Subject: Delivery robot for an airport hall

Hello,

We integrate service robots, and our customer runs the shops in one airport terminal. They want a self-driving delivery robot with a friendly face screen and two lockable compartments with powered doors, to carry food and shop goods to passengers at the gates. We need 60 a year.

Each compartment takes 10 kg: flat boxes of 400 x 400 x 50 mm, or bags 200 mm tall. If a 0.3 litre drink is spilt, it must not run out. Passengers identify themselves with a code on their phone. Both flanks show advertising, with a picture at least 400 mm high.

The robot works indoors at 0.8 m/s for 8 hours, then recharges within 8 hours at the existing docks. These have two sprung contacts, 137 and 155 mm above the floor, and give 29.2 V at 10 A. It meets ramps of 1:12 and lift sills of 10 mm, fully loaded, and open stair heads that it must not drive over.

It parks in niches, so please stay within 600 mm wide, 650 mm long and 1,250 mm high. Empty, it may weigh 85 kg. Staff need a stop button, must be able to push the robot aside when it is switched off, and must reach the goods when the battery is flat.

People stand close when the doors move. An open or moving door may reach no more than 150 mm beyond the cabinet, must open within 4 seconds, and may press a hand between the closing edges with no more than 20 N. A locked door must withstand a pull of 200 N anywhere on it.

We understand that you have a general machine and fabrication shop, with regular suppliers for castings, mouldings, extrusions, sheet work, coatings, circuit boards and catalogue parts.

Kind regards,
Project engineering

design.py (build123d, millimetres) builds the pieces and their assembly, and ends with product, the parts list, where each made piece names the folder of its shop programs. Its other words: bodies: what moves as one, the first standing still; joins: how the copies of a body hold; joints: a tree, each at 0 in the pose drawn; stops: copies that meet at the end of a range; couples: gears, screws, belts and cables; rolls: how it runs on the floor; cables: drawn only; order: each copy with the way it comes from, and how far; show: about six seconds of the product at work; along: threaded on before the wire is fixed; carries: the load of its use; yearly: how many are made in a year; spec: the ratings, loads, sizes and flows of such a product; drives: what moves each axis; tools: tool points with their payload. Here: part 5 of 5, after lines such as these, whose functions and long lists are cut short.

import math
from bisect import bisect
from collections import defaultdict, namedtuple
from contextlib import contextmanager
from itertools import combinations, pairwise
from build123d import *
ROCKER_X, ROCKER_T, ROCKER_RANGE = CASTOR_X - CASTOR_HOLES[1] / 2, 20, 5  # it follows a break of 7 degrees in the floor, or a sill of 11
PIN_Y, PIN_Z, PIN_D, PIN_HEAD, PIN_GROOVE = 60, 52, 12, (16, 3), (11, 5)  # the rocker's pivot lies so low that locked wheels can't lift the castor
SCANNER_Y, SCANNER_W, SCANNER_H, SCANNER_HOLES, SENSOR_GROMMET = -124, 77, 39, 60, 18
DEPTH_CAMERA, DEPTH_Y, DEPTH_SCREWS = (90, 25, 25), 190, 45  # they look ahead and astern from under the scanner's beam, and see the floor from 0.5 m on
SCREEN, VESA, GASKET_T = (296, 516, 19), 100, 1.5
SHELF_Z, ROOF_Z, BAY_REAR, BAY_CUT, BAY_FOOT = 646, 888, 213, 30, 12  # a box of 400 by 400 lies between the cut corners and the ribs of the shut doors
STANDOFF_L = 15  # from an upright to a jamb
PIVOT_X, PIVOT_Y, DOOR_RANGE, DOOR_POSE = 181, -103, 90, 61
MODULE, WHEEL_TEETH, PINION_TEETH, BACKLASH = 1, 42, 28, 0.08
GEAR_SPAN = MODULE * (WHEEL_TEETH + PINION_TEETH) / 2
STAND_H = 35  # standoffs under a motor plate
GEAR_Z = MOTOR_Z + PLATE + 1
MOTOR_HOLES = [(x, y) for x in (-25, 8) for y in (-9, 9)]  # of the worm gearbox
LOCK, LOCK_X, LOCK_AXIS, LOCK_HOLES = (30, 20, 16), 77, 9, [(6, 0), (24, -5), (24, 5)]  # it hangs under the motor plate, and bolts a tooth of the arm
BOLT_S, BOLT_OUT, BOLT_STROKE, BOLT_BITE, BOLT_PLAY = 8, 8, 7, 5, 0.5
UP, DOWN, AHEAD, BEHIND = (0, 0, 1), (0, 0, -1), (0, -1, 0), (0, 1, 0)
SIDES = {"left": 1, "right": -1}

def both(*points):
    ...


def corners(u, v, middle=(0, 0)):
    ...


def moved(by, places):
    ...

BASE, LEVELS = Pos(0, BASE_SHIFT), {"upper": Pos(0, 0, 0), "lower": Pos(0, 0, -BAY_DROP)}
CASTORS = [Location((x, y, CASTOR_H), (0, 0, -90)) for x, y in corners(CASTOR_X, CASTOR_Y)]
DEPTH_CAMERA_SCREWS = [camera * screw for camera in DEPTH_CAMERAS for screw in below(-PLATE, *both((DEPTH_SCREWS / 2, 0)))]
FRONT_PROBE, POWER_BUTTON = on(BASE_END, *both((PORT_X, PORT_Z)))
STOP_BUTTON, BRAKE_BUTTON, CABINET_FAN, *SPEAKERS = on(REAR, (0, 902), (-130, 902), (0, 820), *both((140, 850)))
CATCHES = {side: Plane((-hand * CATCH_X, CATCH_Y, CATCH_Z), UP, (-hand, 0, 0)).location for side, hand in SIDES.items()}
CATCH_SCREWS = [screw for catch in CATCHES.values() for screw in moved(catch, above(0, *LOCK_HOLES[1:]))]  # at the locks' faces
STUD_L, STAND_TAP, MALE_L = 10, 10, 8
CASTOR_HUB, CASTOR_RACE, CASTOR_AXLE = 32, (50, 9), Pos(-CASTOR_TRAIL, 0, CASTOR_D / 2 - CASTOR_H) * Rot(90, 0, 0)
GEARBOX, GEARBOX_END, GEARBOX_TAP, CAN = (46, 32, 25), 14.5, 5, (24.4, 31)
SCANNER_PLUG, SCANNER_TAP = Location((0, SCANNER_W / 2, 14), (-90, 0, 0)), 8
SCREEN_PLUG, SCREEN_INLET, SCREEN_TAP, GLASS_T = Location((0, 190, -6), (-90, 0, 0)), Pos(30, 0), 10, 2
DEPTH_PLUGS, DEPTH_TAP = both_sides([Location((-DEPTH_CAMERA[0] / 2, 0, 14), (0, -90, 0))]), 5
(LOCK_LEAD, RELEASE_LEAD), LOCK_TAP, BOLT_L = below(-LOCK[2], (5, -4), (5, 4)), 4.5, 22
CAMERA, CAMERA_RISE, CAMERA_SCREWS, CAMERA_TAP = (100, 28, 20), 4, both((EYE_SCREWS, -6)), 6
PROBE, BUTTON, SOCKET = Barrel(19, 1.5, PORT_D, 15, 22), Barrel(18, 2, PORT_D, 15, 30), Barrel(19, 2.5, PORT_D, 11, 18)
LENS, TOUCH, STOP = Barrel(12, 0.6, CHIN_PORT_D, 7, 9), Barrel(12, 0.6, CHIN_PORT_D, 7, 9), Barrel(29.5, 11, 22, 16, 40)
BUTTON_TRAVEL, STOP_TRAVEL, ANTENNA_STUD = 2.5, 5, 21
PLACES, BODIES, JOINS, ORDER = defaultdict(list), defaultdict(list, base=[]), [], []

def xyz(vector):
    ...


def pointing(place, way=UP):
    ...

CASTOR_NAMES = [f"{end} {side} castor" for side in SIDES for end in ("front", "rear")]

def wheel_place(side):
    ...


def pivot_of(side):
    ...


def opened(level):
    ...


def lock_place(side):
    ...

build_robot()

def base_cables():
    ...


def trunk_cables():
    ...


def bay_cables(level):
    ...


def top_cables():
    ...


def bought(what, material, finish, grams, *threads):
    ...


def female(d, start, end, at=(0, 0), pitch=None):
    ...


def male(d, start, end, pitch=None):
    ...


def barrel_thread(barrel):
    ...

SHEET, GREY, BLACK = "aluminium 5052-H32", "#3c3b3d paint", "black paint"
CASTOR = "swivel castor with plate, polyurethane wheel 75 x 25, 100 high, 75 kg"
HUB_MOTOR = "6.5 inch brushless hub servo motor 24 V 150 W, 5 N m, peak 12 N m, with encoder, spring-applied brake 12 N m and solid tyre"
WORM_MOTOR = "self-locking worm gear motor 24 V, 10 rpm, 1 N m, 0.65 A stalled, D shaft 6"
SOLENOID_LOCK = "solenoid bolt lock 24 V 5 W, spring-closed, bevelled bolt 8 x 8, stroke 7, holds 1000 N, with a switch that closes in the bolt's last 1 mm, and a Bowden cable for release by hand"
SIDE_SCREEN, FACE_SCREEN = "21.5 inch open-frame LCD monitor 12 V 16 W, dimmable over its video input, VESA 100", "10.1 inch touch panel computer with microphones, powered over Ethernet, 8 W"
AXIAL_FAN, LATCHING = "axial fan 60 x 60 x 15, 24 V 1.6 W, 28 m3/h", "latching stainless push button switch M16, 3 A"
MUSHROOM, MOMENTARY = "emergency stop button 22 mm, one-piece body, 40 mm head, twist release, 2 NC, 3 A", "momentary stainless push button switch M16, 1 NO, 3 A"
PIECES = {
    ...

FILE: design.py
    "Clutch spring": bought("disc spring 25 x 12.2 x 0.7, series C, 380 N as fitted", "spring steel 51CrV4", "blackened steel", 2.05),
    "Weld pin": bought("weld pin 4 x 10, ISO 13918 UT, aluminium", SHEET, "aluminium", 0.4),
    "Weld stud": bought("weld stud M4 x 10, ISO 13918 PT, aluminium", SHEET, "aluminium", 0.3, male(4, 2, STUD_L)),
    "Motor standoff": bought("hexagon standoff M4 x 35, female-female, 7 across flats, brass", "brass", "brass", 11, female(4, 0, STAND_TAP), female(4, STAND_H, STAND_H - STAND_TAP)),
    "Jamb standoff": bought("brass standoff M4 x 15 with a stud of 8, hexagon 7", "brass", "brass", 5.4, male(4, 0, -MALE_L), female(4, STANDOFF_L, STANDOFF_L - MALE_L)),
    "Castor plate": bought(CASTOR, "zinc steel", "zinc steel", 153),
    "Castor fork": bought(CASTOR, "zinc steel", "zinc steel", 194),
    "Castor wheel": bought(CASTOR, "TPU", "grey", 87),
    "Wheel stator": bought(HUB_MOTOR, "steel", "steel", 1700),
    "Wheel hub": bought(HUB_MOTOR, "aluminium", "black paint", 1100),
    "Tyre": bought(HUB_MOTOR, "rubber", "black rubber", 400),
    "Door gearbox": bought(WORM_MOTOR, "zinc alloy", "zinc alloy", 95, *[female(3, 0, -GEARBOX_TAP, hole) for hole in MOTOR_HOLES]),
    "Door motor": bought(WORM_MOTOR, "nickel steel", "nickel", 52),
    "Door motor shaft": bought(WORM_MOTOR, "steel", "steel", 8.6),
    "End switch": bought("flat inductive proximity sensor 10 to 30 V, 10 mA, NPN, reach 3 mm", "PBT-GF30", "black plastic", 5),
    "Door lock": bought(SOLENOID_LOCK, "zinc steel", "blackened steel", 40, *[female(3, 0, -LOCK_TAP, hole) for hole in LOCK_HOLES]),
    "Door bolt": bought(SOLENOID_LOCK, "steel", "nickel", 10),
    "Battery": bought("LiFePO4 battery pack 25.6 V 40 Ah, with BMS protection, thermistor and fuse, 40 A", "ABS", "black plastic", 8000),
    "Wheel driver": bought("two-channel hub servo driver 24 V, 15 A a channel, with brake output, quick-stop and limit inputs, CAN", "aluminium", "black paint", 430),
    "Converter": bought("DC-DC converter 24 V to 12 V, 10 A, short-circuit proof, with remote off", "aluminium", "aluminium", 280),
    "Computer": bought("fanless embedded computer 12 V 15 W, with inertial sensor, CAN and RS-485", "aluminium", "black paint", 700),
    "Router": bought("LTE and Wi-Fi router 12 V 5 W, with a PoE port", "aluminium", "grey paint", 180),
    "Player": bought("signage player 12 V 5 W, with two screen outputs and an audio amplifier", "aluminium", "black paint", 170),
    "Fuse box": bought("fuse box 12 V, four ways, with self-resetting breakers of 3 A", "PBT-GF30", "black plastic", 60),
    "Depth camera": bought("stereo depth camera, USB 5 V 2 W", "aluminium", "black paint", 72, *[female(3, 0, DEPTH_TAP, hole) for hole in both((DEPTH_SCREWS / 2, 0))]),
    "Scanner": bought("laser scanner 360 degrees, 30 m, 5 V 2 W", "PC", "black plastic", 190,
                      *[female(3, 0, SCANNER_TAP, hole) for hole in corners(SCANNER_HOLES / 2, SCANNER_HOLES / 2)]),
    "Side screen": bought(SIDE_SCREEN, "aluminium", "black paint", 1500, *[female(4, 0, SCREEN_TAP, hole) for hole in corners(VESA / 2, VESA / 2)]),
    "Screen glass": bought(SIDE_SCREEN, "glass", "#8db3ee plastic", 750),
    "Face computer": bought(FACE_SCREEN, "ABS", "black plastic", 420),
    "Face glass": bought(FACE_SCREEN, "glass", "#0c0c14 plastic", 180),
    "Bay camera": bought("USB camera with code reader 5 V 1.5 W", "aluminium", "black paint", 70, *[female(3, 0, -CAMERA_TAP, hole) for hole in CAMERA_SCREWS]),
    "Chin camera": bought("panel camera M10, USB 5 V 0.5 W", "aluminium", "black paint", 5, barrel_thread(LENS)),
    "Touch button": bought("capacitive touch sensor M10, 5 V 5 mA", "aluminium", "dark grey paint", 4, barrel_thread(TOUCH)),
    "Ultrasonic probe": bought("ultrasonic distance sensor M16, 5 V 15 mA, RS-485", "ABS", "black plastic", 9, barrel_thread(PROBE)),
    "Drop sensor": bought("optical distance sensor M16, 30 to 500 mm, 5 V 25 mA, RS-485", "ABS", "black plastic", 9, barrel_thread(PROBE)),
    "Charging socket": bought("round panel socket 16 mm, 2 poles, 16 A", "nickel brass", "nickel", 12, barrel_thread(SOCKET)),
    "Power button": bought(LATCHING, "stainless steel 304", "stainless steel", 14, barrel_thread(BUTTON)),
    "Power button cap": bought(LATCHING, "stainless steel 304", "black plastic", 2.3),
    "Brake button": bought(MOMENTARY, "stainless steel 304", "stainless steel", 14, barrel_thread(BUTTON)),
    "Brake button cap": bought(MOMENTARY, "stainless steel 304", "stainless steel", 2.3),
    "Stop button": bought(MUSHROOM, "PA6", "yellow plastic", 34, barrel_thread(STOP)),
    "Stop button cap": bought(MUSHROOM, "PA6", "red plastic", 14),
    "Switch edge": bought("safety switch edge 15 x 8 x 480, normally closed, trips within 2, 24 V 1 A", "rubber", "black rubber", 54),
    "Antenna": bought("LTE blade antenna with knuckle and M6 bulkhead, 21 long", "ABS", "black plastic", 22, male(6, 0, -ANTENNA_STUD, 0.75)),
    "Fan": bought(AXIAL_FAN, "PBT-GF30", "black plastic", 24),
    "Fan rotor": bought(AXIAL_FAN, "PBT-GF30", "dark grey plastic", 17),
    "Speaker": bought("loudspeaker 40 x 40, 8 ohm, 3 W", "zinc steel", "zinc steel", 44),
    "Light strip": bought("recessed LED light bar 24 V 1.5 W, cool white, 216 long, with diffuser", "PC", "white plastic", 20)}

DOORS, LOCKS = [(level, side) for level in reversed(LEVELS) for side in SIDES], ("bolt", "catch")


def joint(name, kind, parent, place, axis=UP, **more):
    return {"name": name, "type": kind, "on": parent, "moves": name, "at": xyz(place.position), "axis": xyz(pointing(place, axis)), **more}


def joints():
    found = []
    for side in SIDES:
        axle = BASE * Pos(wheel_place(side).position)
        found += [joint(f"{side} rocker", "hinge", "base", BASE * Pos(-SIDES[side] * ROCKER_X, PIN_Y, PIN_Z), (1, 0, 0), range=[-ROCKER_RANGE, ROCKER_RANGE], holds_by="load"),
                  joint(f"{side} wheel", "hinge", f"{side} rocker", axle, (1, 0, 0))]
    for name, place in zip(CASTOR_NAMES, moved(BASE, CASTORS)):
        end, side, _ = name.split()
        found += [joint(name, "hinge", "base" if end == "front" else f"{side} rocker", place), joint(f"{name} wheel", "hinge", name, Pos((place * CASTOR_AXLE).position), (1, 0, 0))]
    for level, side in DOORS:
        door, pivot, way = f"{level} {side} door", LEVELS[level] * pivot_of(side) * Pos(0, 0, GEAR_Z), (0, 0, -SIDES[side])
        found += [joint(door, "hinge", "base", pivot, way, range=[-opened(level), DOOR_RANGE - opened(level)], after={f"{door} {lock}": BOLT_STROKE for lock in LOCKS}),
                  joint(f"{door} pinion", "hinge", "base", pivot * Pos(0, GEAR_SPAN), way),
                  *[joint(f"{door} {lock}", "slide", "base", LEVELS[level] * place * Pos(0, 0, -LOCK_AXIS), (1, 0, 0), range=[0, BOLT_STROKE])
                    for lock, place in zip(LOCKS, (lock_place(side), CATCHES[side]))]]
    buttons = (("power button", BASE * POWER_BUTTON, BUTTON_TRAVEL), ("stop button", STOP_BUTTON, STOP_TRAVEL), ("brake button", BRAKE_BUTTON, BUTTON_TRAVEL))
    return found + [joint(name, "slide", "base", place, DOWN, range=[0, travel]) for name, place, travel in buttons]


def doors_at(angle, level):
    return {f"{level} {side} door": angle - opened(level) for side in SIDES}


def bolts_at(stroke, level):
    return {f"{level} {side} door {lock}": stroke for side in SIDES for lock in LOCKS}


product = {
    "name": "Airport delivery robot",
    "yearly": 60,
    "pieces": PIECES,
    "bodies": dict(BODIES),
    "joins": JOINS,
    "joints": joints(),
    "stops": [stop for k, side in enumerate(SIDES) for stop in (
        {"joint": f"{side} rocker", "at": -ROCKER_RANGE, "between": [f"Rubber buffer-{k + 1}", "Chassis-1"]},
        {"joint": f"{side} rocker", "at": ROCKER_RANGE, "between": [f"Rocker-{k + 1}", f"Rubber buffer-{k + 3}"]})],
    "couples": [{"follows": f"{level} {side} door pinion", "drive": f"{level} {side} door", "ratio": -WHEEL_TEETH / PINION_TEETH, "between": [f"Door pinion-{k}", f"Door gear-{k}"]}
                for k, (level, side) in enumerate(DOORS, 1)],
    "drives": [*[{"joint": f"{side} wheel", "by": [f"Wheel stator-{k}", f"Wheel hub-{k}"], "rated": 5, "peak": 12, "speed": 556, "brake": True} for k, side in enumerate(SIDES, 1)],
               # A door's peak is where its clutch slips; its brake is the worm, which locks itself
               *[{"joint": f"{level} {side} door", "by": [f"Door gearbox-{k}", f"Door motor shaft-{k}"], "rated": 1, "peak": 1.2, "speed": 38, "brake": True}
                 for k, (level, side) in enumerate(DOORS, 1)],
               *[{"joint": bolt, "by": [f"Door lock-{k}", f"Door bolt-{k}"], "rated": 2, "peak": 8, "speed": 100}
                 for k, bolt in enumerate([f"{level} {side} door {lock}" for lock in LOCKS for level, side in DOORS], 1)]],
    "rolls": {"along": list(AHEAD), "wheels": [*[[f"{side} wheel", f"Tyre-{k}"] for k, side in enumerate(SIDES, 1)], *[[f"{name} wheel", f"Castor wheel-{k}"] for k, name in enumerate(CASTOR_NAMES, 1)]]},
    "tools": [{"on": f"Shelf-{k}", "at": xyz((LEVELS[level] * Pos(0, 0, SHELF_Z)).position), "payload_kg": 10} for k, level in enumerate(reversed(LEVELS), 1)],
    "carries": [{"on": [f"Shelf-{k}"], "newtons": 100} for k in (1, 2)],
    # Rails. Battery, 25.6 V: 25 A fuse, two-way shunt and main relay on the power board. The power button feeds that relay and the stop
    #   button's contacts, so that switching off begins as a stop; a capacitor holds the main relay until the robot stands.
    # Drives, 25.6 V, 15 A peak: behind two stop relays in series, each fed through its own contact of the stop button. The button first
    #   opens the wheel driver's quick-stop input (0.8 m/s2); capacitors hold the relays for that second.
    #   The board's controller then keeps them off until staff reset it on the face screen; it checks both contacts and precharges the rail.
    #   The rail feeds the wheel driver (20 A fuse; one cable to each hub motor carries phases, Hall sensors, encoder and brake)
    #   and the door boards' bridges and locks (3 A fuse). A drop sensor that loses the floor makes the computer brake with all the wheels' grip.
    # The switch edge opens the wheel driver's forward limit input, so that the robot halts but can back off. The board holds that input
    #   open until it is reset.
    # Brakes, 25.6 V, 0.8 A: they close without current. The power board feeds them, through diodes, from the driver's brake output or,
    #   while the brake button is held, straight from the battery or a charger, so that a stopped robot can be pushed away. That feed
    #   runs in the driver's signal cable, and joins the brake cores at the motors' plugs.
    # Aids, 25.6 V, 5 A: stays on at a stop. It feeds the converter, the base's fan, and the door boards' logic, lights, end switches and fan.
    # 12 V, 6 A from the converter: to the computer, and up the trunk to the fuse box, which has a way for router, player and each side screen.
    # 5 V: scanner, depth cameras, front probe, front and side drop sensors on the computer, rear probes and drop sensors on the power board,
    #   bay camera and speakers on the player, chin camera and touch button on the face computer, which the router feeds over Ethernet.
    # Charging, 29.2 V, 10 A: strips or socket, each through two diodes, then a 15 A fuse and the shunt. The board senses both inlets, and keeps
    #   the drives off while the socket is live. Computer, router and screens stay on at the dock and take 3.6 A, so that the pack fills in
    #   6.3 hours; the converter is switched off only to spare an empty pack.
    # Data: CAN from the computer to the wheel driver; RS-485 through the power board to both door boards and the sensors; Ethernet to the router.
    # Each door motor has a bridge on its bay's board, limited to 0.23 A so that it stalls before the clutch slips, and two inductive end switches on that board's inputs, which see
    #   the arm from 1.5 away. The switches in a leaf's two locks lie in series on a third input: it counts as locked only when it is shut
    #   and both bolts are out, and otherwise opens again while the robot waits. To open, the motors first nudge the leaves shut, which frees
    #   the bolts; one transistor then draws the bay's four bolts for a second, one bay at a time, and only then do the leaves start.
    #   Without power, knobs on the upper pan's ledges, behind the screwed rear panel, draw the bolts.
    "cables": base_cables() + trunk_cables() + bay_cables("lower") + bay_cables("upper") + top_cables(),
    "order": ORDER,
    "show": [{"move": bolts_at(BOLT_STROKE, "upper"), "seconds": 0.1}, {"move": doors_at(0, "upper"), "seconds": 1.1}, {"move": bolts_at(0, "upper"), "seconds": 0.1},
             {"move": {"roll": 500}, "seconds": 1.7}, {"move": bolts_at(BOLT_STROKE, "upper"), "seconds": 0.1}, {"move": doors_at(DOOR_RANGE, "upper"), "seconds": 1.4},
             {"light": True, "seconds": 0.3}, {"move": bolts_at(BOLT_STROKE, "lower"), "seconds": 0.1}, {"move": doors_at(DOOR_RANGE, "lower"), "seconds": 1.4}],
    "spec": {"size": [None, None, 1100], "grams": 65000, "volts": 25.6, "watts": 110, "run_hours": 8}}
